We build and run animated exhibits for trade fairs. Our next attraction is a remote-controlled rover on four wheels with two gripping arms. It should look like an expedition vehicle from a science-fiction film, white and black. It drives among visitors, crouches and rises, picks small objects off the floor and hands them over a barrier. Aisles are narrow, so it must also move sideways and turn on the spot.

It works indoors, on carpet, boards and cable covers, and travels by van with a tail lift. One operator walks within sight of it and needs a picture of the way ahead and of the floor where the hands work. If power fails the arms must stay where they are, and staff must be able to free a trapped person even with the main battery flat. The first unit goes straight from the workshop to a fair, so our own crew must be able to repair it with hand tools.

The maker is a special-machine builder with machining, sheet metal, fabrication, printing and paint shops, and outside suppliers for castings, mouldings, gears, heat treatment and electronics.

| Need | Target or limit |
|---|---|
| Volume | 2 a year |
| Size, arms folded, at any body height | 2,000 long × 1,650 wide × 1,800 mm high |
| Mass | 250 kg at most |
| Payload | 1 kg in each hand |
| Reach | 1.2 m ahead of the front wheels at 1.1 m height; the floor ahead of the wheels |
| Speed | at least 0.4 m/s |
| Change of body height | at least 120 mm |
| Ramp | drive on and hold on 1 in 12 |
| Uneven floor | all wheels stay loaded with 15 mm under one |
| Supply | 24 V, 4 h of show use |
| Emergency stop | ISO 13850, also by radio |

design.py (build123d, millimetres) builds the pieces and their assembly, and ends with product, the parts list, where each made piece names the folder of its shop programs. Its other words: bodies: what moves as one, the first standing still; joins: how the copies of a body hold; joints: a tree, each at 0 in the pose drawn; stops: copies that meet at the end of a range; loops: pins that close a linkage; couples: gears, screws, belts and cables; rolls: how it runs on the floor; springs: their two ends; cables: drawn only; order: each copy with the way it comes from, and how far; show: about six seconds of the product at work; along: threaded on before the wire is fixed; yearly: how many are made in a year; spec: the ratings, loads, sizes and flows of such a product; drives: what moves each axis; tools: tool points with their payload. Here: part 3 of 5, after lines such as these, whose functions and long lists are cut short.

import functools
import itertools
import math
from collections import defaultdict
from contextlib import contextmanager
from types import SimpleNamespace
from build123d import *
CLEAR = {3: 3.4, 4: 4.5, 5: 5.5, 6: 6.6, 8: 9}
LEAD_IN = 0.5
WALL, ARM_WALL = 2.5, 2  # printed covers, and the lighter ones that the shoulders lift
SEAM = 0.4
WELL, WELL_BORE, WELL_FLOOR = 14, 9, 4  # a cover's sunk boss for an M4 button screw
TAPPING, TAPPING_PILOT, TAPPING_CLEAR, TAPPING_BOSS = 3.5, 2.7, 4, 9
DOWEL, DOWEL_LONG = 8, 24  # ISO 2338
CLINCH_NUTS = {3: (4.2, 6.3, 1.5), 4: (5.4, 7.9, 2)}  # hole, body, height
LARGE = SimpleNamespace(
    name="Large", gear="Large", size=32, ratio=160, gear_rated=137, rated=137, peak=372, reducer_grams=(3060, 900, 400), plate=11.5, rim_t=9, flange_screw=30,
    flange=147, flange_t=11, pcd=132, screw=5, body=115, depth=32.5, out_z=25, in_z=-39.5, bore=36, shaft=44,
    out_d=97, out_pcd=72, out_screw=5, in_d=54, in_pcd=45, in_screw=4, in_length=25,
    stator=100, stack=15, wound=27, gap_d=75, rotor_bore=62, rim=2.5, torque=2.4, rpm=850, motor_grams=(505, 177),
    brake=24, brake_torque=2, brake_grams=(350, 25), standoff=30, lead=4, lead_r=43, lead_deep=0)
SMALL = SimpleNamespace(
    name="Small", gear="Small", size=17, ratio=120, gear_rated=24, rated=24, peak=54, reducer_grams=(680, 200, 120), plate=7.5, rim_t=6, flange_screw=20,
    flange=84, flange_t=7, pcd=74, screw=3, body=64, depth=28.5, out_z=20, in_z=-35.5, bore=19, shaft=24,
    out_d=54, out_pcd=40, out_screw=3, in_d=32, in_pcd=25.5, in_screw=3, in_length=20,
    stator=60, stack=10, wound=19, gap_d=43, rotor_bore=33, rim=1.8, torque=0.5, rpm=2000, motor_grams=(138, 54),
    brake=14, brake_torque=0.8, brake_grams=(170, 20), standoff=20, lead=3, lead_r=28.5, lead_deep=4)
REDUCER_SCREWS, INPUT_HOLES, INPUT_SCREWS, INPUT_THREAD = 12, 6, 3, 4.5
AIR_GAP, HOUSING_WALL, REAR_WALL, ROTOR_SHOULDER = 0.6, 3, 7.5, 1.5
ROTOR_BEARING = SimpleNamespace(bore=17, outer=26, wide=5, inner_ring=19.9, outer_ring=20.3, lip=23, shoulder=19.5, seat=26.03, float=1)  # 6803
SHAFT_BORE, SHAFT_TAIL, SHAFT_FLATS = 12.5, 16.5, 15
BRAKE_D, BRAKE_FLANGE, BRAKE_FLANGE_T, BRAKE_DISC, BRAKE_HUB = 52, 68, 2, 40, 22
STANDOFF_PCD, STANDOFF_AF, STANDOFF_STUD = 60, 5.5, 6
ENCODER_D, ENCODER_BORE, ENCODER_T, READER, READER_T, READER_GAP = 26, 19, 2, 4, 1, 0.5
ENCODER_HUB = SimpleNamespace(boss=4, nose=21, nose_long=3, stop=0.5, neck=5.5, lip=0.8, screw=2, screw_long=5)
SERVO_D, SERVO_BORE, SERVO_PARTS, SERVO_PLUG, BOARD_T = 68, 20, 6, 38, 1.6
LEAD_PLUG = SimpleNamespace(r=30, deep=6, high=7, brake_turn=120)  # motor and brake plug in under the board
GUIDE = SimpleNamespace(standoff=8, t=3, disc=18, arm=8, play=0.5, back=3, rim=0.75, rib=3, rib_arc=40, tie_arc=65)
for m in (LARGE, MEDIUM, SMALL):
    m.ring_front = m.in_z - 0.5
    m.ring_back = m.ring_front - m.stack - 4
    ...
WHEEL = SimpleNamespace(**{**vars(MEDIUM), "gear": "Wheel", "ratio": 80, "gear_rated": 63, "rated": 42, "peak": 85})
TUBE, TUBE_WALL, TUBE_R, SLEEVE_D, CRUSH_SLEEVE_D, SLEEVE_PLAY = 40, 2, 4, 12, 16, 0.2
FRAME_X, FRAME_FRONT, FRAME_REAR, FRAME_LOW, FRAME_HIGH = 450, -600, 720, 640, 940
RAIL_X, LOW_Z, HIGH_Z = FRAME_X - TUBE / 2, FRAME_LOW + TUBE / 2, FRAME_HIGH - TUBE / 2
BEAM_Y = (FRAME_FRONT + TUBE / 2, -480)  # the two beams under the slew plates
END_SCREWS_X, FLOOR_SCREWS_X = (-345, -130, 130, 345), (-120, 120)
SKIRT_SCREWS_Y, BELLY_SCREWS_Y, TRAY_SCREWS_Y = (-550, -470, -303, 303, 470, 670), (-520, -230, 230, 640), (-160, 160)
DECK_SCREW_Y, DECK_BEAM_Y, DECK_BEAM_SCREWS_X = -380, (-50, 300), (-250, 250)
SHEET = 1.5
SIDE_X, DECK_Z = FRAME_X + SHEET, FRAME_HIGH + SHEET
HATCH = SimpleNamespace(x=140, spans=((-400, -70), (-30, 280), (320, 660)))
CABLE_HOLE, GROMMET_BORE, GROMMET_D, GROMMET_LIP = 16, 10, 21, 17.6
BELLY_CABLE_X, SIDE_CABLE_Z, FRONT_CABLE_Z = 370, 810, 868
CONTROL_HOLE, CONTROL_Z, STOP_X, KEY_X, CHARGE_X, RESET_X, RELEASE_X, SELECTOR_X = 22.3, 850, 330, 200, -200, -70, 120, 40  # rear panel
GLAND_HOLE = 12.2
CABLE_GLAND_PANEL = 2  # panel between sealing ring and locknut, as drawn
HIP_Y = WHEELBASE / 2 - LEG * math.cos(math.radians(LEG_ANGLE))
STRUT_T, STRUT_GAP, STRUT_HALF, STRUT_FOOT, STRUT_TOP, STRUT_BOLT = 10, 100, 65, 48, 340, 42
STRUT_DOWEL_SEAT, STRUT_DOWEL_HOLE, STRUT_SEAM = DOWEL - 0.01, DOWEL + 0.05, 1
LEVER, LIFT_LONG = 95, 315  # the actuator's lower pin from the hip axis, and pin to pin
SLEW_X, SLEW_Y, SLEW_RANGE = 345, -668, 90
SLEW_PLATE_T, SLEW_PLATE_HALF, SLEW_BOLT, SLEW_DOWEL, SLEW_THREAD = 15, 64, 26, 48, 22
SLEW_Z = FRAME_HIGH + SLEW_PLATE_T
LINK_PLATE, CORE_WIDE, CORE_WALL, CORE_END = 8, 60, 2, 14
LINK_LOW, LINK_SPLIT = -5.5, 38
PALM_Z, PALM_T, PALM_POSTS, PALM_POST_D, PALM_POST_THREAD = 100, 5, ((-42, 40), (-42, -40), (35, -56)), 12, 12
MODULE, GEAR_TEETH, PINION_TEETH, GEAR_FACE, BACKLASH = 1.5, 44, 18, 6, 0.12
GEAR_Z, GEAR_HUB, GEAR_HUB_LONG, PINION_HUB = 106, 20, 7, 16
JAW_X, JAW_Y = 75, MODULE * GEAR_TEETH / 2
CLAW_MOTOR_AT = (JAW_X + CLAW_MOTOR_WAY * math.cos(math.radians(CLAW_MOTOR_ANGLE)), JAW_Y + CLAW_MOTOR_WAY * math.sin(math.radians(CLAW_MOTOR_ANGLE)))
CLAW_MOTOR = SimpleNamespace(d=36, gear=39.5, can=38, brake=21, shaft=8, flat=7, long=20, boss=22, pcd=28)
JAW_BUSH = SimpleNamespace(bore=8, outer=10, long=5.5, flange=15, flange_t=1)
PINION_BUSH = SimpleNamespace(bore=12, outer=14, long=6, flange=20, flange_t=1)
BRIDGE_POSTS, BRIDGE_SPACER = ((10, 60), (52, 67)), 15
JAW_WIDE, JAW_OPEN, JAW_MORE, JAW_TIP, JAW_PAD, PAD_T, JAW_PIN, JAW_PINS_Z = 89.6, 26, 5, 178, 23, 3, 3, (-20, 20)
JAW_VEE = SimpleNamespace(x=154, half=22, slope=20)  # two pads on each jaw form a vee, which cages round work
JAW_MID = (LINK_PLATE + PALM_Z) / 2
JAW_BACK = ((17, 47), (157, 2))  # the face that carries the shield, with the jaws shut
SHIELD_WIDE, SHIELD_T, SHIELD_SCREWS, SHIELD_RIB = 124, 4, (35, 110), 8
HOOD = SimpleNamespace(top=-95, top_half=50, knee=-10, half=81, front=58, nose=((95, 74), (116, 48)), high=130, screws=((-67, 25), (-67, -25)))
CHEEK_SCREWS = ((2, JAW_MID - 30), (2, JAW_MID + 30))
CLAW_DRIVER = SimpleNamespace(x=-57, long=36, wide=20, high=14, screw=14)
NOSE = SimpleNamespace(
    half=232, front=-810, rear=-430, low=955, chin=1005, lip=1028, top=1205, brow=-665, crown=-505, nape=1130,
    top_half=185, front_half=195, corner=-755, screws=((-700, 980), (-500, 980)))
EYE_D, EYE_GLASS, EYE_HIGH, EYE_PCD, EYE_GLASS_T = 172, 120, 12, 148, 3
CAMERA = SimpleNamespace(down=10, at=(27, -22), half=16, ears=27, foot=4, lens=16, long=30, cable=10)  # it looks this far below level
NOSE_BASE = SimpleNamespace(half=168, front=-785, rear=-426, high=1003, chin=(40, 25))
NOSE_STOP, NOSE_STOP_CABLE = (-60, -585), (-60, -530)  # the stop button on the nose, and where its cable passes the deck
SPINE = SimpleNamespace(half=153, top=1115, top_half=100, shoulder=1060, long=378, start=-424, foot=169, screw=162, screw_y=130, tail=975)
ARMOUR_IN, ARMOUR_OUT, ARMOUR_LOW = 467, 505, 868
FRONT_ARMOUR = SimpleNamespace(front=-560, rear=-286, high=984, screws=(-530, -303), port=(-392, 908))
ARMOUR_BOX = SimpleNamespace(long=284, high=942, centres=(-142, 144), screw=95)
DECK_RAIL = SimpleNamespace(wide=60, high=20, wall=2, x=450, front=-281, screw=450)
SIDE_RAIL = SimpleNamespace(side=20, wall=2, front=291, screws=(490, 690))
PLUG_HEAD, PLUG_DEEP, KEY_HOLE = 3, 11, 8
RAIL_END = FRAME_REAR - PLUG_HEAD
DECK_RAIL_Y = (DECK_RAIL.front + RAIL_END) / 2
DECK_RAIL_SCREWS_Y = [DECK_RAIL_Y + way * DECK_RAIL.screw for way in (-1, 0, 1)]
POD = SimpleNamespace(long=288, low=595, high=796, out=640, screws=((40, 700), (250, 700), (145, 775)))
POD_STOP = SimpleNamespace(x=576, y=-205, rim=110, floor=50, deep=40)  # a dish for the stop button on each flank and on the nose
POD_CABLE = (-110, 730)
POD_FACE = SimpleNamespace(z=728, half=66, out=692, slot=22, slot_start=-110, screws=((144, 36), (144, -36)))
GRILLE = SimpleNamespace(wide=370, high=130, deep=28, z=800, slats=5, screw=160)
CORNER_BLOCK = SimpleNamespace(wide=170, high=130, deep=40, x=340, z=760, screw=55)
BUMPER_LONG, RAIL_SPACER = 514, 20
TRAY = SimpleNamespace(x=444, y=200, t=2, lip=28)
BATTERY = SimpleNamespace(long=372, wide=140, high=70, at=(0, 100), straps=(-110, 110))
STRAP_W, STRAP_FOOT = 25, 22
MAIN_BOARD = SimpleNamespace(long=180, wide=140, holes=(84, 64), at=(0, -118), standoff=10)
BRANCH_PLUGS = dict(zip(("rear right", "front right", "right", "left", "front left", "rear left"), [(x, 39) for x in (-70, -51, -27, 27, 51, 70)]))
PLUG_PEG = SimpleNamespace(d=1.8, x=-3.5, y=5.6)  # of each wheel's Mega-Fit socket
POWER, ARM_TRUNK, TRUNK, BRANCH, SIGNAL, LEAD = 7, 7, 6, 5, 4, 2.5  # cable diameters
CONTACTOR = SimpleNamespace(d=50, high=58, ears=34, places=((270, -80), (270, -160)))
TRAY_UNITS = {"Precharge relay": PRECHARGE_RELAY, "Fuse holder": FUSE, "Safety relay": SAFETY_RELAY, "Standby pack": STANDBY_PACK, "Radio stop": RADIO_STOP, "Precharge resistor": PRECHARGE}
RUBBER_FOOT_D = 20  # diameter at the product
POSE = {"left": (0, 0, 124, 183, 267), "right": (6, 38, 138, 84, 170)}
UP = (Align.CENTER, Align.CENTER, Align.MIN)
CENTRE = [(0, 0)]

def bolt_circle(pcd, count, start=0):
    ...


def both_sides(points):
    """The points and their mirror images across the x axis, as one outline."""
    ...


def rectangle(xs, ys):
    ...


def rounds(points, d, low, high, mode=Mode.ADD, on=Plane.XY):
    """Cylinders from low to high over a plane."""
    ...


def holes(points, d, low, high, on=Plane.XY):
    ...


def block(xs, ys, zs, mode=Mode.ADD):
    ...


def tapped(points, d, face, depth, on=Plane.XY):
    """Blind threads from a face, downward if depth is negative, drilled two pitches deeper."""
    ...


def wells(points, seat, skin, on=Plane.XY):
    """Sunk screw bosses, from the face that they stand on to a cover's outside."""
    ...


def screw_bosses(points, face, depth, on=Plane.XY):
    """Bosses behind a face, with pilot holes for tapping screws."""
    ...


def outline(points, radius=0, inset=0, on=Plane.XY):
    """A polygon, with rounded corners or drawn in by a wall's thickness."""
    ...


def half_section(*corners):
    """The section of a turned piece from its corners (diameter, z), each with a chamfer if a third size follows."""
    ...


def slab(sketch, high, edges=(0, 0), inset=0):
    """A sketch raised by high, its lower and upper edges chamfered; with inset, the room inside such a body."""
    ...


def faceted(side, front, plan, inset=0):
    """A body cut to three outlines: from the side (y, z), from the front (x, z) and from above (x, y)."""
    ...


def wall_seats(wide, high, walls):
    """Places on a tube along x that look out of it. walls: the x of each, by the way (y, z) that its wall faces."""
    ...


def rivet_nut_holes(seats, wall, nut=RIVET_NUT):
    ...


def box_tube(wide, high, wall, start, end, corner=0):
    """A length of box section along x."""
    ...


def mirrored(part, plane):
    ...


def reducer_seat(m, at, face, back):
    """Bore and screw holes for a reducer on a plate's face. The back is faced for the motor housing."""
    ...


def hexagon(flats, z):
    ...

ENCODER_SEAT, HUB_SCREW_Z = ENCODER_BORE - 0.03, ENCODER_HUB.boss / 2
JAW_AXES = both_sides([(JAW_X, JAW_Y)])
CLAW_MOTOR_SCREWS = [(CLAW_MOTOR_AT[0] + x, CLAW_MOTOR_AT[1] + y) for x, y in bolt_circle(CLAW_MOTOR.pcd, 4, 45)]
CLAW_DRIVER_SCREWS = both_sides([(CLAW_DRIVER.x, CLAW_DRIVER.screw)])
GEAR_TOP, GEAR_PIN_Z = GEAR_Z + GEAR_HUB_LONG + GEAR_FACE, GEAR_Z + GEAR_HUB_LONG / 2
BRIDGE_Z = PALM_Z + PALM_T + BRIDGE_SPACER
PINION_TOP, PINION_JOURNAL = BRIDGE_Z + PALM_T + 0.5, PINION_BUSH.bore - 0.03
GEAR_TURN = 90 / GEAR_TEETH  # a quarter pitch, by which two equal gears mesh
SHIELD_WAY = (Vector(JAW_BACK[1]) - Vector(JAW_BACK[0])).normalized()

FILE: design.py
SHIELD_PLANE = Plane(JAW_BACK[0], x_dir=SHIELD_WAY, z_dir=SHIELD_WAY.rotate(Axis.Z, 90))
VEE_SLOPE = math.radians(JAW_VEE.slope)
VEE_APEX = Vector(JAW_VEE.x, JAW_VEE.half * math.tan(VEE_SLOPE) - JAW_Y)  # of the pads' faces
VEE_FLANKS = [Vector(way * math.cos(VEE_SLOPE), -math.sin(VEE_SLOPE)) for way in (-1, 1)]
PAD_PLANES = [Plane(VEE_APEX + flank * (JAW_VEE.half / math.cos(VEE_SLOPE) - JAW_PAD / 2), x_dir=flank, z_dir=flank.rotate(Axis.Z, -90 * way)).offset(-PAD_T) for flank, way in zip(VEE_FLANKS, (-1, 1))]


def palm_plate(low, high):
    with BuildPart() as plate:
        extrude(outline([(-77, 31), (-44, 52), (16, 73), (54, 73), (88, 42), (88, -42), (38, -68), (-44, -52), (-77, -31)], 8, on=Plane.XY.offset(low)), amount=high - low)
        holes(JAW_AXES, JAW_BUSH.outer, low, high)
        holes(PALM_POSTS, CLEAR[4], low, high)
        holes(HOOD.screws, 4, low, high)
    return plate.part


def make_head_drive_plate():
    with BuildPart() as plate:
        add(palm_plate(0, LINK_PLATE))
        reducer_seat(SMALL, (0, 0), 0, LINK_PLATE)
        holes([CLAW_MOTOR_AT], CLAW_MOTOR.d + 3, 0, LINK_PLATE)
        block((CLAW_MOTOR_AT[0] - 30, CLAW_MOTOR_AT[0] + 30), (CLAW_MOTOR_AT[1], HOOD.half), (0, LINK_PLATE), Mode.SUBTRACT)
        holes(CLAW_DRIVER_SCREWS, 3, 0, LINK_PLATE)
    return plate.part


def make_claw_motor_plate():
    with BuildPart() as plate:
        add(palm_plate(PALM_Z, PALM_Z + PALM_T))
        extrude(outline([(-52, 24), (4, 40), (58, 14), (58, -22), (10, -48), (-52, -24)], 10, on=Plane.XY.offset(PALM_Z)), amount=PALM_T, mode=Mode.SUBTRACT)
        holes([CLAW_MOTOR_AT], CLAW_MOTOR.boss + 0.1, PALM_Z, PALM_Z + PALM_T)
        holes(CLAW_MOTOR_SCREWS, CLEAR[3], PALM_Z, PALM_Z + PALM_T)
        holes(BRIDGE_POSTS, 4, PALM_Z, PALM_Z + PALM_T)
    return plate.part


def make_pinion_bridge():
    """Carries the pinion's outer end, and so keeps the teeth's side load off the gear motor's bearing."""
    (x0, y0), (x1, y1), (x, y) = *BRIDGE_POSTS, CLAW_MOTOR_AT
    shape = [(x0 - 7, y0 + 7), (x0 - 7, y0 - 7), (x - 6, y - 13), (x + 11, y - 13), (x1 + 7, y1 - 5), (x1 + 7, y1 + 7), (x - 6, y1 + 7)]
    with BuildPart() as bridge:
        extrude(outline(shape, 5, on=Plane.XY.offset(BRIDGE_Z)), amount=PALM_T)
        holes([CLAW_MOTOR_AT], PINION_BUSH.outer, BRIDGE_Z, BRIDGE_Z + PALM_T)
        holes(BRIDGE_POSTS, CLEAR[4], BRIDGE_Z, BRIDGE_Z + PALM_T)
    return bridge.part


def make_palm_post():
    end = (PALM_Z - LINK_PLATE) / 2
    with BuildPart() as post:
        revolve(half_section((0, -end), (PALM_POST_D, -end, LEAD_IN), (PALM_POST_D, end, LEAD_IN), (0, end)), Axis.Z)
        for way in (1, -1):
            tapped(CENTRE, 4, way * end, -way * PALM_POST_THREAD)
    return post.part


def make_jaw_shaft():
    d = JAW_BUSH.bore - 0.02
    with BuildPart() as shaft:
        revolve(half_section((0, 2), (d, 2, LEAD_IN), (d, GEAR_TOP, LEAD_IN), (0, GEAR_TOP)), Axis.Z)
        holes([(0, JAW_MID + z) for z in JAW_PINS_Z] + [(0, GEAR_PIN_Z)], JAW_PIN, -d, d, on=Plane.YZ)
    return shaft.part


def spur_gear(teeth, hub):
    """Involute teeth of 20 degrees at the end of a hub, with a reamed bore."""
    pitch = MODULE * teeth / 2
    base, root, tip = pitch * math.cos(math.radians(20)), pitch - 1.25 * MODULE, pitch + MODULE

    def flank(r, side, k):
        pressure = math.acos(min(base / r, 1))
        half = (math.pi * MODULE / 2 - BACKLASH) / (2 * pitch) + (math.tan(math.radians(20)) - math.radians(20)) - (math.tan(pressure) - pressure)
        return Vector(r, 0).rotate(Axis.Z, 360 * k / teeth + side * math.degrees(half))

    foot = max(base, root + 0.5)
    with BuildPart() as gear:
        with BuildSketch(Plane.XY.offset(GEAR_TOP - GEAR_FACE)):
            with BuildLine():
                for k in range(teeth):
                    ThreePointArc(flank(foot, -1, k), flank(pitch, -1, k), flank(tip, -1, k))
                    Line(flank(tip, -1, k), flank(tip, 1, k))
                    ThreePointArc(flank(tip, 1, k), flank(pitch, 1, k), flank(foot, 1, k))
                    ThreePointArc(flank(foot, 1, k), Vector(root, 0).rotate(Axis.Z, 360 * (k + 0.5) / teeth), flank(foot, -1, k + 1))
            make_face()
        extrude(amount=GEAR_FACE)
        rounds(CENTRE, hub, GEAR_Z, GEAR_TOP - GEAR_FACE)
        holes(CENTRE, JAW_BUSH.bore, GEAR_Z, GEAR_TOP)
    return gear.part


def make_jaw_gear():
    with BuildPart() as gear:
        add(spur_gear(GEAR_TEETH, GEAR_HUB))
        holes([(0, GEAR_PIN_Z)], JAW_PIN, -GEAR_HUB, GEAR_HUB, on=Plane.YZ.rotated((0, 0, -GEAR_TURN)))
    return gear.part


def make_claw_pinion():
    with BuildPart() as pinion:
        add(spur_gear(PINION_TEETH, PINION_HUB))
        revolve(half_section((JAW_BUSH.bore, GEAR_TOP), (PINION_JOURNAL, GEAR_TOP), (PINION_JOURNAL, PINION_TOP, LEAD_IN), (JAW_BUSH.bore, PINION_TOP)), Axis.Z)
        holes([(0, GEAR_PIN_Z)], 4, 0, PINION_HUB, on=Plane.YZ)
    return pinion.part


def make_claw_motor():
    """Gearbox, motor, and the brake with its encoder hang down from the face at z = 0."""
    c = CLAW_MOTOR
    with BuildPart() as motor:
        revolve(half_section((0, -c.gear - c.can - c.brake), (c.d - 2, -c.gear - c.can - c.brake, 1), (c.d - 2, -c.gear - c.can), (c.d - 0.2, -c.gear - c.can), (c.d - 0.2, -c.gear), (c.d, -c.gear),
                             (c.d, 0, 0.4), (c.boss, 0), (c.boss, 2.5), (c.shaft + 0.2, 2.5), (c.shaft + 0.2, -7), (0, -7)), Axis.Z)
        holes(bolt_circle(c.pcd, 4, 45), 3, -7, 0)
    return motor.part


def make_claw_motor_shaft():
    c = CLAW_MOTOR
    with BuildPart() as shaft:
        revolve(half_section((0, -6.9), (c.shaft - 0.01, -6.9), (c.shaft - 0.01, c.long, 0.4), (0, c.long)), Axis.Z)
        block((c.flat - c.shaft / 2, c.shaft), (-c.shaft, c.shaft), (c.long - 15, c.long), Mode.SUBTRACT)
    return shaft.part


def make_claw_driver():
    c = CLAW_DRIVER
    with BuildPart() as driver:
        block((-c.wide / 2, c.wide / 2), (-c.long / 2, c.long / 2), (0, 3))
        block((-c.wide / 2, c.wide / 2), (4 - c.screw, c.screw - 4), (3, c.high))
        holes(both_sides([(0, c.screw)]), CLEAR[3], 0, 3)
    return driver.part


def make_jaw():
    """Drawn shut, about its shaft; pocketed from both sides down to a middle web."""
    half, apex, run = JAW_WIDE / 2, VEE_APEX.Y + PAD_T / math.cos(VEE_SLOPE), JAW_TIP - JAW_VEE.x
    rim = apex - run * math.tan(VEE_SLOPE)
    shape = [(-9, -6), (8, -10), (45, 6), (118, -12), (JAW_VEE.x - run, rim), (JAW_VEE.x, apex), (JAW_TIP, rim), (JAW_TIP, -12), JAW_BACK[1], JAW_BACK[0], (6, 42), (-10, 5)]
    with BuildPart() as jaw:
        extrude(outline(shape), amount=half, both=True)
        for side in (1, -1):
            extrude(outline(shape, inset=WALL, on=Plane.XY.offset(side * 1.5)), amount=side * half, mode=Mode.SUBTRACT)
        rounds(CENTRE, 22, -half, half)
        screw_bosses([(x, 0) for x in SHIELD_SCREWS], 0, -12, on=SHIELD_PLANE)
        holes(CENTRE, JAW_BUSH.bore + 0.2, -half, half)
        holes([(0, z) for z in JAW_PINS_Z], JAW_PIN, -12, 12, on=Plane.YZ)
        holes([(0, z) for z in JAW_PINS_Z], JAW_PIN + 1.5, 12, 45, on=Plane.YZ)  # a drift reaches the pins here
    return jaw.part


def make_jaw_shield():
    long, narrow, wide = (Vector(JAW_BACK[1]) - Vector(JAW_BACK[0])).length, JAW_WIDE / 2, SHIELD_WIDE / 2
    with BuildPart() as shield:
        add(slab(outline(both_sides([(0, narrow), (56, narrow), (70, wide), (long - 22, wide), (long, narrow - 8)])), SHIELD_T, (0, 2)))
        for side in (1, -1):  # a rib under each wing keeps the plate flat
            block((70, long - 22), (side * (wide - WALL), side * wide), (-SHIELD_RIB, 0))
        holes([(x, 0) for x in SHIELD_SCREWS], TAPPING_CLEAR, 0, SHIELD_T)
    return shield.part


def make_jaw_pad():
    with BuildPart() as pad:
        with BuildSketch():
            RectangleRounded(JAW_PAD, JAW_WIDE - 5.6, 2)
        extrude(amount=PAD_T)
    return pad.part


def hood(low, high):
    """The head's black case between two heights, open toward the jaws."""
    shape, deep = both_sides([(HOOD.top, HOOD.top_half), (HOOD.knee, HOOD.half), (HOOD.front, HOOD.half), *HOOD.nose]), HOOD.high - LINK_LOW
    with BuildPart() as case:
        add(slab(outline(shape, on=Plane.XY.offset(LINK_LOW)), deep, (5, 6)))
        add(slab(outline(shape, inset=ARM_WALL, on=Plane.XY.offset(LINK_LOW + ARM_WALL)), deep - 2 * ARM_WALL, (5, 6), ARM_WALL), mode=Mode.SUBTRACT)
        block((HOOD.front, JAW_TIP), (-JAW_TIP, JAW_TIP), (LINK_LOW, PALM_Z + 1), Mode.SUBTRACT)
        for side in (1, -1):
            screw_bosses(CHEEK_SCREWS, side * HOOD.half, -side * 8, on=Plane.XZ)
        block((-JAW_TIP, JAW_TIP), (-JAW_TIP, JAW_TIP), (low, high), Mode.INTERSECT)
    return case.part


def make_outer_hood():
    with BuildPart() as case:
        add(hood(LINK_LOW, JAW_MID - SEAM / 2))
        holes(CENTRE, SMALL.flange + 3, LINK_LOW, 0)
        wells(HOOD.screws, 0, LINK_LOW)
    return case.part


def make_inner_hood():
    with BuildPart() as case:
        add(hood(JAW_MID + SEAM / 2, HOOD.high))
        wells(HOOD.screws, PALM_Z + PALM_T, HOOD.high)
        for x in (-34, -18, -2):  # vent slots
            block((x, x + 6), (-36, 36), (HOOD.high - ARM_WALL, HOOD.high), Mode.SUBTRACT)
    return case.part


def make_head_cheek():
    with BuildPart() as cheek:
        add(slab(outline(both_sides([(HOOD.knee, 46), (HOOD.knee + 8, 54), (HOOD.front, 54)])), SHIELD_T, (0, 2)))
        holes([(x, z - JAW_MID) for x, z in CHEEK_SCREWS], TAPPING_CLEAR, 0, SHIELD_T)
    return cheek.part


# ---------------------------------------------------------------- Frame. Each tube lies along x.

SLEW_BOLTS_X = [side * SLEW_X + way * SLEW_BOLT for side in (-1, 1) for way in (-1, 1)]
SLEW_DOWELS_X = [side * SLEW_X + way * SLEW_DOWEL for side in (-1, 1) for way in (-1, 1)]
HIP_BOLTS_Y = [end * HIP_Y + way * STRUT_BOLT for end in (-1, 1) for way in (-1, 1)]
ARMOUR_BOX_SCREWS_Y = [y + way * ARMOUR_BOX.screw for y in ARMOUR_BOX.centres for way in (-1, 1)]
UPPER_SIDE_SCREWS_Y = [*FRONT_ARMOUR.screws, *ARMOUR_BOX_SCREWS_Y, *SIDE_RAIL.screws]

MEMBER = (TUBE - FRAME_X, FRAME_X - TUBE)
# Rivet nuts, by the way (y, z) that their wall faces. A rail is drilled on both flanks, and serves on either side.
TUBE_NUTS = {
    "Upper rail": {(-1, 0): UPPER_SIDE_SCREWS_Y, (1, 0): UPPER_SIDE_SCREWS_Y, (0, 1): (DECK_SCREW_Y, *DECK_RAIL_SCREWS_Y)},
    "Lower rail": {(-1, 0): SKIRT_SCREWS_Y, (1, 0): SKIRT_SCREWS_Y, (0, 1): TRAY_SCREWS_Y, (0, -1): BELLY_SCREWS_Y},
    "Cross member": {(-1, 0): END_SCREWS_X, (0, -1): FLOOR_SCREWS_X},
    "Slew beam": {(-1, 0): END_SCREWS_X, (0, 1): FLOOR_SCREWS_X},
    "Deck beam": {(0, 1): DECK_BEAM_SCREWS_X}}


def frame_tube(start, end, nuts, across=(), upright=()):
    """across and upright: the x of crush sleeves and of tapped sleeves."""
    with BuildPart() as tube:
        add(box_tube(TUBE, TUBE, TUBE_WALL, start, end, TUBE_R))
        rivet_nut_holes(wall_seats(TUBE, TUBE, nuts), TUBE_WALL)
        for x in across:
            holes([(x, 0)], CRUSH_SLEEVE_D + SLEEVE_PLAY, -TUBE, TUBE, on=Plane.XZ)
        for x in upright:
            holes([(x, 0)], SLEEVE_D + SLEEVE_PLAY, -TUBE, TUBE)
    return tube.part

def frame_rail(piece):
    with BuildPart() as rail:
        add(frame_tube(FRAME_FRONT, FRAME_REAR, TUBE_NUTS[piece], across=HIP_BOLTS_Y))
        holes([(-HIP_Y, 0), (HIP_Y, 0)], STRUT_DOWEL_HOLE, -TUBE, TUBE, on=Plane.XZ)
    return rail.part


def make_upper_rail():
    with BuildPart() as rail:
        add(frame_rail("Upper rail"))
        holes([(y, 0) for y in TRAY_SCREWS_Y], KEY_HOLE + 1, -TUBE, TUBE)  # the tray's screws and their driver pass here
    return rail.part


def make_lower_rail():
    return frame_rail("Lower rail")


def make_cross_member():
    return frame_tube(*MEMBER, TUBE_NUTS["Cross member"])


def make_slew_beam():
    with BuildPart() as beam:
        add(frame_tube(*MEMBER, TUBE_NUTS["Slew beam"], upright=SLEW_BOLTS_X))
        holes([(x, 0) for x in SLEW_DOWELS_X], DOWEL + 0.2, 0, TUBE)
    return beam.part


def make_deck_beam():
    return frame_tube(*MEMBER, TUBE_NUTS["Deck beam"])


def make_crush_sleeve():
    """Bears an M8 bolt's 17 kN at half its yield; welded in and dressed flush."""
    with BuildPart() as sleeve:
        rounds(CENTRE, CRUSH_SLEEVE_D, -TUBE / 2, TUBE / 2, on=Plane.YZ)
        holes(CENTRE, CLEAR[8], -TUBE / 2, TUBE / 2, on=Plane.YZ)
    return sleeve.part


def make_tapped_sleeve():
    """Takes a slew plate's screw from above; welded in, dressed flush and then tapped."""
    with BuildPart() as sleeve:
        rounds(CENTRE, SLEEVE_D, -TUBE / 2, TUBE / 2, on=Plane.YZ)
        tapped(CENTRE, 8, TUBE / 2, -SLEW_THREAD, on=Plane.YZ)
    return sleeve.part


def make_frame_post():
    with BuildPart() as post:
        add(box_tube(TUBE, TUBE, TUBE_WALL, FRAME_LOW + TUBE, FRAME_HIGH - TUBE, TUBE_R))
        holes([(LOW_Z + TUBE, 0)], CLEAR[4], 0, TUBE)  # vents the post while it is welded shut
    return post.part


# ---------------------------------------------------------------- Black panels, each about its middle plane

END_SCREWS = [(x, z) for x in END_SCREWS_X for z in (LOW_Z, HIGH_Z)]
GRILLE_SCREWS = [(way * GRILLE.screw, GRILLE.z) for way in (-1, 1)]
CORNER_SCREWS = [(side * CORNER_BLOCK.x + way * CORNER_BLOCK.screw, CORNER_BLOCK.z) for side in (-1, 1) for way in (-1, 1)]
POD_SCREWS = [(way * y, z) for way in (-1, 1) for y, z in POD.screws]
BELLY_SCREWS = [(side * RAIL_X, y) for side in (-1, 1) for y in BELLY_SCREWS_Y] + [(x, y) for x in FLOOR_SCREWS_X for y in (BEAM_Y[0], FRAME_REAR - TUBE / 2)]
BELLY_CABLES = [(side * BELLY_CABLE_X, end * HIP_Y) for side in (1, -1) for end in (-1, 1)]
SIDE_CABLES = [(end * (HIP_Y + LEVER), SIDE_CABLE_Z) for end in (-1, 1)]
FRONT_CABLES = [(side * SLEW_X, FRONT_CABLE_Z) for side in (1, -1)]
NOSE_BASE_SCREWS = [(x, y) for x in FLOOR_SCREWS_X for y in BEAM_Y]
CAMERA_CABLE = (0, sum(BEAM_Y) / 2)
NOSE_CABLES = [CAMERA_CABLE, NOSE_STOP_CABLE]
SPINE_Y = [SPINE.start + SPINE.long / 2 + k * (SPINE.long + 1) for k in range(3)]
SPINE_SCREWS = [(x, y) for x in (-SPINE.screw, SPINE.screw) for y in (-SPINE.screw_y, SPINE.screw_y)]
HATCH_SCREWS = [(x, at + y) for at in SPINE_Y for x, y in SPINE_SCREWS]
DECK_SCREWS = [(side * RAIL_X, DECK_SCREW_Y) for side in (1, -1)] + [(x, y) for y in DECK_BEAM_Y for x in DECK_BEAM_SCREWS_X] + [(x, FRAME_REAR - TUBE / 2) for x in FLOOR_SCREWS_X]
CONTROLS = [(x, CONTROL_Z) for x in (-STOP_X, STOP_X, KEY_X, CHARGE_X, RESET_X, RELEASE_X, SELECTOR_X)]


def panel(corners, *patterns):
    """A flat sheet with patterns of holes, each (diameter, places)."""
    with BuildPart() as sheet:
        extrude(outline(corners, 3), amount=SHEET / 2, both=True)
        for d, points in patterns:
            holes(points, d, -SHEET, SHEET)
    return sheet.part


def side_panel(start, end, *patterns):
    """One of the three panels between and beside the struts, with the screw holes that fall on it."""
    screws = [(y, HIGH_Z) for y in UPPER_SIDE_SCREWS_Y] + [(y, LOW_Z) for y in SKIRT_SCREWS_Y]
    return panel(rectangle((start, end), (FRAME_LOW, FRAME_HIGH)), (CLEAR[4], [p for p in screws if start < p[0] < end]), *patterns)


def make_side_panel():
    """Comes off with the legs in place, and lets the electrics tray out."""
    end = HIP_Y - STRUT_HALF - STRUT_SEAM
    return side_panel(-end, end, (TAPPING_CLEAR, POD_SCREWS), (CABLE_HOLE, [POD_CABLE]))


def make_front_side_panel():
    return side_panel(FRAME_FRONT, -HIP_Y - STRUT_HALF - STRUT_SEAM, (GLAND_HOLE, SIDE_CABLES[:1]))


def make_rear_side_panel():
    return side_panel(HIP_Y + STRUT_HALF + STRUT_SEAM, FRAME_REAR, (GLAND_HOLE, SIDE_CABLES[1:]))


def make_front_panel():
    return panel(rectangle((-SIDE_X, SIDE_X), (FRAME_LOW, FRAME_HIGH)), (CLEAR[4], END_SCREWS), (CLINCH_NUTS[4][0], GRILLE_SCREWS + CORNER_SCREWS), (CABLE_HOLE, FRONT_CABLES),
                 (60, [(x, GRILLE.z) for x in (-90, 0, 90)]))


def make_rear_panel():
    with BuildPart() as sheet:
        add(panel(rectangle((-SIDE_X, SIDE_X), (FRAME_LOW, FRAME_HIGH)), (CLEAR[4], END_SCREWS), (CONTROL_HOLE, CONTROLS)))
        with BuildSketch():
            with Locations((0, GRILLE.z - 30)):
                with GridLocations(20, 0, 13, 1):
                    SlotOverall(110, 8, rotation=90)
        extrude(amount=SHEET, both=True, mode=Mode.SUBTRACT)
    return sheet.part


def make_belly_panel():
    return panel(rectangle((-FRAME_X, FRAME_X), (FRAME_FRONT, FRAME_REAR)), (CLEAR[4], BELLY_SCREWS), (GLAND_HOLE, BELLY_CABLES))


def make_deck_panel():
    tongue, step = SLEW_X - SLEW_PLATE_HALF - 2, BEAM_Y[1] + TUBE / 2 + 2
    left = [(tongue, FRAME_FRONT), (tongue, step), (FRAME_X, step), (FRAME_X, FRAME_REAR)]
    screws = [(side * RAIL_X, y) for side in (-1, 1) for y in DECK_RAIL_SCREWS_Y] + DECK_SCREWS + NOSE_BASE_SCREWS
    with BuildPart() as sheet:
        add(panel(left + [(-x, y) for x, y in reversed(left)], (CLEAR[4], screws), (CLINCH_NUTS[4][0], HATCH_SCREWS), (CABLE_HOLE, NOSE_CABLES)))
        for span in HATCH.spans:
            extrude(outline(rectangle((-HATCH.x, HATCH.x), span), 15), amount=SHEET, both=True, mode=Mode.SUBTRACT)
    return sheet.part


# ---------------------------------------------------------------- Body

EYE_SLOPE = Vector(0, NOSE.brow - NOSE.front, NOSE.top - NOSE.lip).normalized()
EYE_PLANE = Plane((0, (NOSE.front + NOSE.brow) / 2, (NOSE.lip + NOSE.top) / 2), x_dir=(1, 0, 0), z_dir=EYE_SLOPE.rotate(Axis.X, 90))
EYE_SCREWS, EYE_CUP, EYE_DEEP, CAMERA_SCREWS = bolt_circle(EYE_PCD, 4, 45), EYE_GLASS - 6, 36, [(-22, 0), (22, 0)]
CAMERA_TILT = math.degrees(math.asin(EYE_PLANE.z_dir.Z)) + CAMERA.down
CAMERA_SEAT = Plane((0, *CAMERA.at), x_dir=(1, 0, 0), z_dir=Vector(0, 0, 1).rotate(Axis.X, CAMERA_TILT))
# A second camera looks 58 degrees down from the chin, flush with it, at the floor before the wheels and under the claws
FLOOR_CAMERA = Plane((0, NOSE_BASE.front + NOSE_BASE.chin[0] / 2, DECK_Z + NOSE_BASE.chin[1] / 2), x_dir=(1, 0, 0), z_dir=(0, -NOSE_BASE.chin[1], -NOSE_BASE.chin[0])).offset(-CAMERA.long)


def stop_dish(top):
    """A dish in a cover's top, in which a palm finds the stop button."""
    p, floor = POD_STOP, -POD_STOP.deep
    with Locations(top.location * Pos(0, 0, floor - WALL)):
        Cone(p.floor / 2 + WALL / 2, p.rim / 2 + WALL, p.deep + WALL / 2, align=UP)
    with Locations(top.location * Pos(0, 0, floor)):
        Cone(p.floor / 2, p.rim / 2, p.deep, align=UP, mode=Mode.SUBTRACT)
    holes(CENTRE, CONTROL_HOLE, floor - WALL, floor, on=top)


def tray_cover(shape, high, edge, low=0):
    """A chamfered cover, open underneath."""
    with BuildPart() as cover:
        add(slab(outline(shape, on=Plane.XY.offset(low)), high - low, (0, edge)))
        add(slab(outline(shape, inset=WALL, on=Plane.XY.offset(low)), high - low - WALL, (0, edge), WALL), mode=Mode.SUBTRACT)
    return cover.part


@functools.cache
def make_left_nose():
    n = NOSE
    side = [(n.front, n.chin), (n.front, n.lip), (n.brow, n.top), (n.crown, n.top), (n.rear, n.nape), (n.rear, n.low), (n.corner, n.low)]
    front = [(-n.half, n.low), (n.half, n.low), (n.half, n.nape), (n.top_half, n.top), (-n.half, n.top)]
    plan = [(-n.half, n.front), (n.front_half, n.front), (n.half, n.corner), (n.half, n.rear), (-n.half, n.rear)]
    with BuildPart() as nose:
        add(faceted(side, front, plan))
        add(faceted(side, front, plan, WALL), mode=Mode.SUBTRACT)
        block((-n.half, NOSE_BASE.half + 1), (n.front, n.rear), (n.low, n.chin), Mode.SUBTRACT)
        block((-n.half, SEAM / 2), (n.front, n.rear), (n.low, n.top), Mode.SUBTRACT)
        holes(CENTRE, EYE_CUP + 1, -10, 10, on=EYE_PLANE)
        screw_bosses([p for p in EYE_SCREWS if p[0] > 0], 0, -12, on=EYE_PLANE)
        extrude(outline([(118, 58), (160, 58), (150, 92), (118, 92)], 4, on=EYE_PLANE), amount=-6, mode=Mode.SUBTRACT)
        for y in (-640, -610, -580):  # gills
            extrude(outline([(y, 1030), (y + 12, 1030), (y + 42, 1100), (y + 30, 1100)], on=Plane.YZ.offset(n.half)), amount=-1, mode=Mode.SUBTRACT)
        block((100, 150), (n.front, n.front + WALL), (n.chin + 7, n.chin + 15), Mode.SUBTRACT)  # slot in the lip
        holes([(214, n.chin - 8)], 10, -n.front, -n.corner + 12, on=Plane.XZ)  # port in the cheek
        wells(n.screws, NOSE_BASE.half, n.half, on=Plane.YZ)
    return nose.part


def make_right_nose():
    """With a dish in its top for the front stop button."""
    with BuildPart() as nose:
        add(mirrored(make_left_nose(), Plane.YZ))
        stop_dish(Plane((*NOSE_STOP, NOSE.top), x_dir=(1, 0, 0), z_dir=(0, 0, 1)))
    return nose.part


def make_nose_base():
    b = NOSE_BASE
    side, front = [(b.front, b.high + 5), (b.front, DECK_Z + b.chin[1]), (b.front + b.chin[0], DECK_Z), (b.rear, DECK_Z), (b.rear, b.high + 5)], rectangle((-b.half, b.half), (DECK_Z, b.high + 5))
    with BuildPart() as base:
        add(faceted(side, front, None))
        add(faceted(side, front, None, WALL), mode=Mode.SUBTRACT)
        block((-b.half, b.half), (b.front, b.rear), (b.high, b.high + 5), Mode.SUBTRACT)
        holes(NOSE_BASE_SCREWS, CLEAR[4], DECK_Z, DECK_Z + WALL)
        holes(NOSE_CABLES, GROMMET_D + 3, DECK_Z, DECK_Z + WALL)
        for way in (1, -1):
            screw_bosses(NOSE.screws, way * b.half, -way * 12, on=Plane.YZ)
        holes(CENTRE, CAMERA.lens + 0.6, 0, CAMERA.long, on=FLOOR_CAMERA)
        rounds(CAMERA_SCREWS, TAPPING_BOSS, CAMERA.foot, CAMERA.long - WALL / 2, on=FLOOR_CAMERA)
        holes(CAMERA_SCREWS, TAPPING_PILOT, CAMERA.foot, CAMERA.foot + 12, on=FLOOR_CAMERA)
    return base.part


def make_eye_bezel():
    """The black ring round the window, with a cup behind it and a wedge that aims the camera at the way ahead."""
    seat = EYE_HIGH - EYE_GLASS_T - 2
    low, high = (CAMERA_SEAT.from_local_coords((0, way * CAMERA.half)) for way in (-1, 1))
    with BuildPart() as bezel:
        revolve(half_section((0, -EYE_DEEP - WALL), (EYE_CUP, -EYE_DEEP - WALL, 1), (EYE_CUP, 0), (EYE_D, 0), (EYE_D, EYE_HIGH, 7), (EYE_GLASS + 0.4, EYE_HIGH, 1),
                             (EYE_GLASS + 0.4, seat), (EYE_CUP - 2 * WALL, seat), (EYE_CUP - 2 * WALL, -EYE_DEEP), (0, -EYE_DEEP)), Axis.Z)
        holes(EYE_SCREWS, TAPPING_CLEAR, 0, EYE_HIGH)
        holes(EYE_SCREWS, WELL_BORE - 1, WELL_FLOOR, EYE_HIGH)
        extrude(outline([(low.Y, -EYE_DEEP), (low.Y, low.Z), (high.Y, high.Z), (high.Y + 2, high.Z), (high.Y + 2, -EYE_DEEP)], on=Plane.YZ), amount=CAMERA.ears + 1, both=True)
        holes(CAMERA_SCREWS, TAPPING_PILOT, 0, -11, on=CAMERA_SEAT)
        holes(CENTRE, CAMERA.cable, 0, -EYE_DEEP, on=CAMERA_SEAT)
    return bezel.part


def make_eye_window():
    with BuildPart() as window:
        rounds(CENTRE, EYE_GLASS, 0, EYE_GLASS_T)
    return window.part


def make_camera():
    with BuildPart() as camera:
        block((-CAMERA.ears, CAMERA.ears), (-CAMERA.half, CAMERA.half), (0, CAMERA.foot))
        block((-CAMERA.half, CAMERA.half), (-CAMERA.half, CAMERA.half), (CAMERA.foot, 16))
        rounds(CENTRE, CAMERA.lens, 16, CAMERA.long)
        holes(CAMERA_SCREWS, TAPPING_CLEAR, 0, CAMERA.foot)
    return camera.part


def spine(rear_top):
    """A hatch on the deck; z = 0 is the deck, and the roof falls to rear_top."""
    s, end = SPINE, SPINE.long / 2
    top, shoulder = s.top - DECK_Z, s.shoulder - DECK_Z
    side = [(-end, -10), (end, -10), (end, rear_top - DECK_Z), (-40, top), (-end, top)] if rear_top < s.top else rectangle((-end, end), (-10, top))
    front = [(-s.half, -10), (s.half, -10), (s.half, shoulder), (s.top_half, top), (-s.top_half, top), (-s.half, shoulder)]
    with BuildPart() as cover:
        add(faceted(side, front, None))
        add(faceted(side, front, None, WALL), mode=Mode.SUBTRACT)
        block((-s.foot, s.foot), (-end, end), (-10, 0), Mode.SUBTRACT)
        for x, y in SPINE_SCREWS:
            block((math.copysign(s.half - 1, x), math.copysign(s.foot, x)), (y - 15, y + 15), (0, WELL_FLOOR))
        holes(SPINE_SCREWS, CLEAR[4], 0, WELL_FLOOR)
        for y in range(-160, -60, 24):  # vent slots
            block((-60, 60), (y, y + 8), (top - WALL, top), Mode.SUBTRACT)
    return cover.part


def make_spine_cover():
    return spine(SPINE.top)


def make_tail_cover():
    return spine(SPINE.tail)


# The armour and the pods are drawn on the side panel's face: x runs along the chassis, y up, z outward.


@functools.cache
def make_left_front_armour():
    a, low, high = FRONT_ARMOUR, ARMOUR_IN - SIDE_X, ARMOUR_OUT - SIDE_X
    with BuildPart() as armour:
        add(tray_cover(rectangle((a.front, a.rear), (ARMOUR_LOW, a.high)), high, 6, low))
        block((a.front, a.rear), (a.high - WALL, a.high), (RAIL_X - 10 - SIDE_X, low))
        block((a.front, a.front + WALL), (SLEW_Z + 5, a.high), (RAIL_X - 10 - SIDE_X, low))
        rounds([a.port], 50, high - WALL, high + 3)
        holes([a.port], 40, high - WALL, high + 3)
        block((a.port[0] + 32, a.rear - 30), (a.port[1] - 14, a.port[1] - 8), (high - WALL, high), Mode.SUBTRACT)
        block((a.port[0] - 20, a.port[0] + 20), (a.port[1] + 34, a.port[1] + 40), (high - 1, high), Mode.SUBTRACT)
        wells([(y, HIGH_Z) for y in a.screws], 0, high)
    return armour.part


def make_right_front_armour():
    return mirrored(make_left_front_armour(), Plane.YZ)


def make_armour_box():
    a, low, high = ARMOUR_BOX, ARMOUR_IN - SIDE_X, ARMOUR_OUT - SIDE_X
    with BuildPart() as armour:
        add(tray_cover(rectangle((-a.long / 2, a.long / 2), (ARMOUR_LOW, a.high)), high, 6, low))
        for x in (-a.screw + 22, a.screw - 22):
            block((x - 6, x + 6), (ARMOUR_LOW + 14, a.high - 14), (high - WALL, high), Mode.SUBTRACT)
        block((40 - a.screw, a.screw - 40), (ARMOUR_LOW + 16, a.high - 16), (high - 1, high), Mode.SUBTRACT)
        wells([(-a.screw, HIGH_Z), (a.screw, HIGH_Z)], 0, high)
    return armour.part


def bar_with_holes(wide, high, wall, start, end, screws, y=0):
    """Each screw goes in through the upper wall, and clamps only the lower one."""
    with BuildPart() as bar:
        add(box_tube(wide, high, wall, start, end))
        holes([(x, y) for x in screws], CLEAR[4], -high, 0)
        holes([(x, y) for x in screws], KEY_HOLE, 0, high)
    return bar.part


def make_deck_rail():
    r, end = DECK_RAIL, RAIL_END - DECK_RAIL_Y
    return bar_with_holes(r.wide, r.high, r.wall, -end, end, (-r.screw, 0, r.screw), r.x - RAIL_X)


def make_side_rail():
    r = SIDE_RAIL
    return bar_with_holes(r.side, r.side, r.wall, r.front, RAIL_END, r.screws)


def make_bumper():
    r = DECK_RAIL
    return bar_with_holes(r.wide, r.high, r.wall, -BUMPER_LONG / 2, BUMPER_LONG / 2, END_SCREWS_X[1:3], -10)


@functools.cache
def make_right_hand_pod_half():
    p, deep = POD, POD.out - SIDE_X
    side = [(-20, p.low), (p.long - 48, p.low), (p.long, p.low + 55), (p.long, p.high), (-20, p.high)]
    with BuildPart() as pod:
        add(slab(outline(side), deep, (0, 4)))
        add(slab(outline(side, inset=WALL, on=Plane.XY.offset(WALL)), deep - 2 * WALL, (0, 4), WALL), mode=Mode.SUBTRACT)
        block((-20, SEAM / 2), (p.low, p.high), (0, deep), Mode.SUBTRACT)
        extrude(outline(rectangle((58, 232), (FRAME_LOW + 12, 758)), 20), amount=WALL, mode=Mode.SUBTRACT)
        screw_bosses(p.screws, 0, 12)
        screw_bosses([(x, POD_FACE.z + y) for x, y in POD_FACE.screws], deep, -12)
    return pod.part


def make_left_hand_pod_half():
    return mirrored(make_right_hand_pod_half(), Plane.YZ)


@functools.cache
def make_right_front_pod_half():
    """With a dish in its top, in which a palm finds the stop button."""
    p = POD_STOP
    with BuildPart() as pod:
        add(make_right_hand_pod_half())
        stop_dish(Plane((-p.y, POD.high, p.x - SIDE_X), x_dir=(1, 0, 0), z_dir=(0, 1, 0)))
    return pod.part


def make_left_front_pod_half():
    return mirrored(make_right_front_pod_half(), Plane.YZ)


def pod_face(slot_end):
    """Half of a pod's white face, from its middle to x = POD.long."""
    f, high = POD_FACE, POD_FACE.out - POD.out
    with BuildPart() as face:
        add(tray_cover(both_sides([(-30, f.half), (POD.long - 22, f.half), (POD.long, f.half - 22)]), high, 12))
        block((-30, SEAM / 2), (-f.half, f.half), (0, high), Mode.SUBTRACT)
        block((0, slot_end), (-f.slot / 2, f.slot / 2), (high - WALL, high), Mode.SUBTRACT)
        wells(f.screws, 0, high)
    return face.part


@functools.cache
def make_left_front_pod_face():
    """Its slot turns down at the front end."""
    f, high = POD_FACE, POD_FACE.out - POD.out
    with BuildPart() as face:
        add(pod_face(-f.slot_start))
        block((-f.slot_start - f.slot, -f.slot_start), (0, f.half - 14), (high - WALL, high), Mode.SUBTRACT)
    return face.part


def make_right_front_pod_face():
    return mirrored(make_left_front_pod_face(), Plane.XZ)


def make_rear_pod_face():
    return pod_face(POD.long - 20)


def make_grille():
    g = GRILLE
    with BuildPart() as grille:
        add(tray_cover(both_sides([(-g.wide / 2, g.high / 2 - 20), (20 - g.wide / 2, g.high / 2), (g.wide / 2 - 20, g.high / 2), (g.wide / 2, g.high / 2 - 20)]), g.deep, 10))
        with BuildSketch(Plane.XY.offset(g.deep)):
            with GridLocations(140, 20, 2, g.slats):
                SlotOverall(128, 9)
        extrude(amount=-WALL, mode=Mode.SUBTRACT)
        wells([(-g.screw, 0), (g.screw, 0)], 0, g.deep)
    return grille.part


def make_corner_block():
    b = CORNER_BLOCK
    with BuildPart() as corner:
        add(tray_cover(both_sides([(-b.wide / 2, b.high / 2 - 24), (24 - b.wide / 2, b.high / 2), (b.wide / 2 - 24, b.high / 2), (b.wide / 2, b.high / 2 - 24)]), b.deep, 12))
        rounds(CENTRE, 76, b.deep, b.deep + 8)
        holes(CENTRE, 64, b.deep, b.deep + 8)
        wells([(-b.screw, 0), (b.screw, 0)], 0, b.deep)
    return corner.part


# ---------------------------------------------------------------- Electrics

TRAY_SCREWS = [(side * RAIL_X, y) for side in (-1, 1) for y in TRAY_SCREWS_Y]
STRAP_HALF = BATTERY.wide / 2 + 0.2
STRAP_SCREW = STRAP_HALF + SHEET + STRAP_FOOT - 7
STRAP_SCREWS = [(BATTERY.at[0] + x, BATTERY.at[1] + y) for x in BATTERY.straps for y in (-STRAP_SCREW, STRAP_SCREW)]
BOARD_HOLES = [(x * MAIN_BOARD.holes[0], y * MAIN_BOARD.holes[1]) for x in (-1, 0, 1) for y in (-1, 1)]
BOARD_SCREWS = [(MAIN_BOARD.at[0] + x, MAIN_BOARD.at[1] + y) for x, y in BOARD_HOLES]
BATTERY_STOPS = [(BATTERY.at[0] + way * ((BATTERY.long + RUBBER_FOOT_D) / 2 + 0.3), BATTERY.at[1]) for way in (-1, 1)]
UNIT_SCREWS = [(x + way * ears, y) for (x, y), ears in [*((unit.at, unit.ears) for unit in TRAY_UNITS.values()), *((at, CONTACTOR.ears) for at in CONTACTOR.places)] for way in (-1, 1)]


def folded(path, t, length):
    """Sheet folded along a centre line (y, z) with inside radii of one thickness, length long about x = 0."""
    with BuildPart() as sheet:
        with BuildSketch(Plane.YZ):
            with BuildLine():
                FilletPolyline(*path, radius=1.5 * t)
            trace(line_width=t)
        extrude(amount=length / 2, both=True)
    return sheet.part


def make_electrics_tray():
    """z = 0 is its upper face."""
    t, edge = TRAY.t, TRAY.y + TRAY.t / 2
    with BuildPart() as tray:
        add(folded([(-edge, TRAY.lip), (-edge, -t / 2), (edge, -t / 2), (edge, TRAY.lip)], t, 2 * TRAY.x))
        holes(TRAY_SCREWS, CLEAR[4], -t, 0)
        holes(STRAP_SCREWS + BATTERY_STOPS + UNIT_SCREWS, CLINCH_NUTS[4][0], -t, 0)
        holes(BOARD_SCREWS, CLINCH_NUTS[3][0], -t, 0)
    return tray.part


def make_battery_strap():
    side, top, foot = STRAP_HALF + SHEET / 2, BATTERY.high + SHEET / 2, STRAP_HALF + SHEET + STRAP_FOOT
    with BuildPart() as strap:
        add(folded([(-foot, SHEET / 2), (-side, SHEET / 2), (-side, top), (side, top), (side, SHEET / 2), (foot, SHEET / 2)], SHEET, STRAP_W))
        holes([(0, -STRAP_SCREW), (0, STRAP_SCREW)], CLEAR[4], 0, SHEET)
    return strap.part


def make_battery():
    b = BATTERY
    with BuildPart() as pack:
        Box(b.long, b.wide, b.high, align=UP)
        chamfer(pack.edges(), 3)
        block((b.long / 2, b.long / 2 + 12), (-30, 30), (30, 50))  # keyed power and charge sockets
    return pack.part


def eared_unit(unit, wide):
    """The foot of a unit that two screws hold on the tray."""
    block((-unit.ears - 6, unit.ears + 6), (-wide / 2, wide / 2), (0, 4))
    holes([(-unit.ears, 0), (unit.ears, 0)], CLEAR[4], 0, 4)


def make_contactor():
    with BuildPart() as contactor:
        eared_unit(CONTACTOR, 24)
        rounds(CENTRE, CONTACTOR.d, 0, CONTACTOR.high)
        rounds([(-13, 0), (13, 0)], 8, CONTACTOR.high, CONTACTOR.high + 12)
    return contactor.part


def make_tray_unit(unit):
    """A boxed unit on its eared foot."""
    with BuildPart() as case:
        eared_unit(unit, unit.wide)
        block((-unit.long / 2, unit.long / 2), (-unit.wide / 2, unit.wide / 2), (0, unit.high))
    return case.part


def make_main_board():
    with BuildPart() as board:
        with BuildSketch():
            RectangleRounded(MAIN_BOARD.long, MAIN_BOARD.wide, 3)
        extrude(amount=BOARD_T)
        holes(BOARD_HOLES, 3.2, 0, BOARD_T)
        holes([(x + PLUG_PEG.x, y + PLUG_PEG.y) for name, (x, y) in BRANCH_PLUGS.items() if name not in POSE], PLUG_PEG.d, 0, BOARD_T)
    return board.part


def panel_control(collar, *head):
    """A 22 mm panel unit: z = 0 is the panel's face, and its contacts lie behind the thread."""
    with BuildPart() as unit:
        revolve(half_section((0, -47), (20, -47), (20, -13), (22, -13), (22, 0), (29.5, 0), (29.5, collar, 1), *head), Axis.Z)
    return unit.part


def make_stop_button_body():
    return panel_control(11, (0, 11))


def make_stop_button_head():
    with BuildPart() as head:
        revolve(half_section((0, 11), (18, 11), (18, 20), (40, 22), (40, 39, 7), (0, 39)), Axis.Z)
    return head.part


def make_key_switch():
    with BuildPart() as switch:
        add(panel_control(14, (0, 14)))
        block((-11, 11), (-1.5, 1.5), (14, 40))  # the key
    return switch.part


def make_push_button():
    return panel_control(11, (22, 11), (22, 9), (0, 9))


def make_release_selector():
    """Its dial has a tick for each of its twelve ways: ten arm joints, the wheels, and none."""
    with BuildPart() as switch:
        add(panel_control(8, (0, 8)))
        extrude(outline(rectangle((-24, 24), (-24, 24)), 4), amount=3)
        with BuildSketch(Plane.XY.offset(3)):
            with PolarLocations(19.5, 12):
                Rectangle(5, 1)
        extrude(amount=-0.4, mode=Mode.SUBTRACT)
        extrude(outline([(0, 15), (-5, 6), (-5, -13), (5, -13), (5, 6)], 1, on=Plane.XY.offset(8)), amount=16)  # the grip
    return switch.part


def make_charge_socket():
    return panel_control(8, (16, 8), (16, -6), (0, -6))


def make_panel_nut():
    with BuildPart() as nut:
        extrude(hexagon(27, 0), amount=6)
        holes(CENTRE, 22, 0, 6)
    return nut.part


# ---------------------------------------------------------------- Putting it together

PLACES, BODIES = defaultdict(list), defaultdict(list, chassis=[])
JOINTS, JOINS, COUPLES, LOOPS, SPRINGS, STOPS, DRIVES, TOOLS, CABLES, TYRES, GROUPS, ORDER = ([] for _ in range(12))
BENCHES, SCREW_KINDS = [ORDER], {}
WORLD, FLIP, ABOUT_FACE = Pos(), Rot(180, 0, 0), Rot(0, 180, 0)
X, Y, Z = Vector(1, 0, 0), Vector(0, 1, 0), Vector(0, 0, 1)
SIDES, ENDS = {"left": 1, "right": -1}, {"front": -1, "rear": 1}


def frame(origin, x, z):
    return Plane(origin, x_dir=x, z_dir=z).location


def point(place, *at):
    return [round(v, 4) for v in (place * Pos(*at)).position]


def toward(place, way):
    return [round(v, 6) for v in (place * Pos(way)).position - place.position]


def spots(place, points, z, way=1):
    """Places at points of a frame that look along its z, or against it."""
    return [place * Pos(x, y, z) * (FLIP if way < 0 else WORLD) for x, y in points]


def put(piece, place, body):
    PLACES[piece].append(place)
    BODIES[body].append(f"{piece}-{len(PLACES[piece])}")
    return BODIES[body][-1]


def step(names, place, way, travel):
    """The next step on the bench in hand: names come from way, in a frame, or along a list of moves."""
    how = {"path": [toward(place, move) for move in way]} if isinstance(way, list) else {"from": toward(place, way), "travel": travel}
    BENCHES[-1].append({"put": names, **how} if BENCHES[-1] else {"put": names})


def fit(piece, place, body="chassis", way=Z, travel=60):
    name = put(piece, place, body)
    step([name], place, way, travel)
    return name


def fit_all(piece, places, body="chassis", travel=60, way=Z):
    names = [put(piece, place, body) for place in places]
    step(names, places[0], way, travel)
    return names


def screws(head, d, length, places, body="chassis", way=Z, through=0):
    """through: how deep the heads lie under what is there."""
    piece = f"{head} screw {'' if head == 'Tapping' else 'M'}{d}x{length}"
    SCREW_KINDS[piece] = (head, d, length)
    return fit_all(piece, places, body, length + 6 + through, way)


def cover_screws(places, body="chassis", way=Z, length=10):
    screws("Button", 4, length, places, body, way)


def rivet_nuts(seats, tube, body="chassis", piece="Rivet nut"):
    for _, wall in itertools.groupby(sorted(seats, key=lambda seat: toward(seat, Z)), lambda seat: toward(seat, Z)):
        JOINS.extend([nut, tube, "crimp"] for nut in fit_all(piece, list(wall), body, 20))


def clinch_nuts(d, places, sheet):
    JOINS.extend([nut, sheet, "press"] for nut in fit_all(f"Clinch nut M{d}", places, travel=5))


def tapping_screws(places, body="chassis", length=13):
    screws("Tapping", TAPPING, length, places, body)


@contextmanager
def bench(name, place, way, travel):
    """What is fitted inside is built aside, and then goes in as one."""
    BENCHES.append([])
    yield
    GROUPS.append({"group": name, "steps": BENCHES.pop()})
    step(["@" + name], place, way, travel)


def hinge(name, on, moves, place, axis=Z, **more):
    JOINTS.append({"name": name, "type": "hinge", "on": on, "moves": moves, "at": point(place), "axis": toward(place, axis), **more})


def via(body, place, at, way):
    return [body, point(place, *at), toward(place, Vector(way).normalized())]


def cable(d, *through, colour="black"):
    CABLES.append({"d": d, "finish": f"{colour} rubber", "through": list(through)})


def grommets(places):
    for place in places:
        fit("Grommet", place, travel=10)


def glands(places):
    for place in places:
        step([put(f"Cable gland {piece}", place, "chassis") for piece in ("body", "seal", "dome nut")], place, Z, 12)
        fit("Cable gland locknut", place * Pos(0, 0, CABLE_GLAND_PANEL - SHEET), way=-Z, travel=12)


def plugged_bar(piece, plug, place, start, end):
    """A length of box section with both ends closed."""
    with bench(f"{piece.lower()} {len(PLACES[piece]) + 1}", place, Z, 60):
        bar = fit(piece, place)
        for x, way in ((start, -X), (end, X)):
            JOINS.append([fit(plug, place * frame((x, 0, 0), Y, way), travel=PLUG_DEEP + 2), bar, "press"])


def encoder(hub, ring, place, body):
    """A ring on its hub, which is returned."""
    name = fit(hub, place, body)
    JOINS.append([fit(ring, place * Pos(0, 0, -ENCODER_T), body, -Z, 10), name, "glue"])
    return name


def hub_screw(place, flats, body):
    fit("Hub set screw", place * Pos(0, -flats / 2 - ENCODER_HUB.screw_long, HUB_SCREW_Z) * Rot(90, 0, 0), body, travel=10)


def joint_drive(name, m, place, on, moves, link, axis, speed=None, rides=False, **more):
    """Reducer, motor, brake, encoder and servo drive on a plate. link is the frame of what is screwed to the output.

    A drive that rides sits in the outer link, with its output fast to the inner one.
    """
    size, rotor, rear = m.name, f"{name} rotor", place * Pos(0, 0, m.wall_back) * FLIP
    turned = frame(place.position, toward(link, X), toward(place, Z))
    case, output, wave = put(f"{m.gear} reducer housing", place, on), put(f"{m.gear} reducer output", turned, moves), put(f"{m.gear} wave generator", place, rotor)
    step([case, output, wave], place, Z, 60)
    with bench(rotor, place, -Z, 30):
        shaft = fit(f"{size} rotor shaft", place, rotor)
        magnets = fit(f"{size} rotor", place, rotor)
    screws("Button", m.in_screw, m.in_length, spots(place, bolt_circle(m.in_pcd, INPUT_SCREWS), m.ring_back - ROTOR_SHOULDER, -1), rotor)
    seat = place * Pos(0, 0, m.wall_front - ROTOR_BEARING.wide)
    outer, inner = put("Rotor bearing outer ring", seat, on), put("Rotor bearing inner ring", seat, rotor)
    step([outer, inner], place, -Z, 40)
    with bench(f"{name} motor housing", place, -Z, 80):
        housing = fit(f"{size} motor housing", place, on)
        stator = fit(f"{size} stator", place, on)
    screws("Cap", m.screw, m.flange_screw, spots(place, bolt_circle(m.pcd, REDUCER_SCREWS), m.flange_t), on)
    brake = "Large" if m is LARGE else "Small"
    step([put(f"{brake} brake body", rear, on), put(f"{brake} brake disc", rear, rotor)], rear, Z, 40)
    posts, board, shoulder = bolt_circle(STANDOFF_PCD, 3, 60), place * Pos(0, 0, m.board_z) * FLIP, place * Pos(0, 0, m.encoder_z)
    with bench(f"{name} motor encoder", place, -Z, 15):
        hub = encoder("Motor encoder hub", "Encoder ring", shoulder, rotor)
        if m is not WHEEL:
            tail = shoulder * Pos(0, 0, -ENCODER_HUB.neck)
            rings = [put("Liner bearing outer ring", tail, rotor), put("Liner bearing inner ring", tail, moves)]
            step(rings, place, -Z, 10)
            JOINS.append([rings[0], hub, "press"])
    hub_screw(shoulder, SHAFT_FLATS, rotor)
    fit_all(f"Standoff {m.standoff}", spots(rear, posts, BRAKE_FLANGE_T), on, 30)
    fit("Wheel servo drive" if m is WHEEL else "Servo drive", board, on, travel=20)
    if m is WHEEL:
        screws("Button", 3, 6, spots(board, posts, BOARD_T), on)
    else:
        fit_all(f"Standoff {GUIDE.standoff}", spots(board, posts, BOARD_T), on, 15)
    JOINS.extend([[magnets, shaft, "glue"], [stator, housing, "glue"], [outer, housing, "glue"], [inner, shaft, "press"]])
    hinge(name, *((moves, on) if rides else (on, moves)), place, axis, **more)
    hinge(rotor, on, rotor, place, axis)
    COUPLES.append({"follows": rotor, "drive": name, "ratio": m.ratio if rides else -m.ratio, "between": [wave, output], "unit": True})
    DRIVES.append({"joint": name, "by": [stator, magnets], "rated": m.rated, "peak": m.peak, "speed": speed or round(6 * m.rpm / m.ratio), "brake": True})
    winding, plug, aside = m.ring_back + 2 - (m.wound - m.stack) / 2, (LEAD_PLUG.r, 0, -LEAD_PLUG.high), Rot(0, 0, LEAD_PLUG.brake_turn)
    cable(m.lead, via(on, place, (m.lead_r, 0, winding), -Z), via(on, place, (m.lead_r, 0, m.wall_back - BRAKE_FLANGE_T), -Z), via(on, board, plug, Z), colour="red")
    cable(LEAD, via(on, rear * aside, (LEAD_PLUG.r, 0, BRAKE_FLANGE_T), Z), via(on, board * aside, plug, Z), colour="blue")
    return SimpleNamespace(m=m, place=place, turned=turned, board=board, on=on, moves=moves)


def socket(drive, sense):
    """The servo drive's side plug, for a cable that leaves (1) or arrives (-1)."""
    return via(drive.on, drive.board, (SERVO_PLUG, 0, BOARD_T + SERVO_PARTS / 2), sense * X)
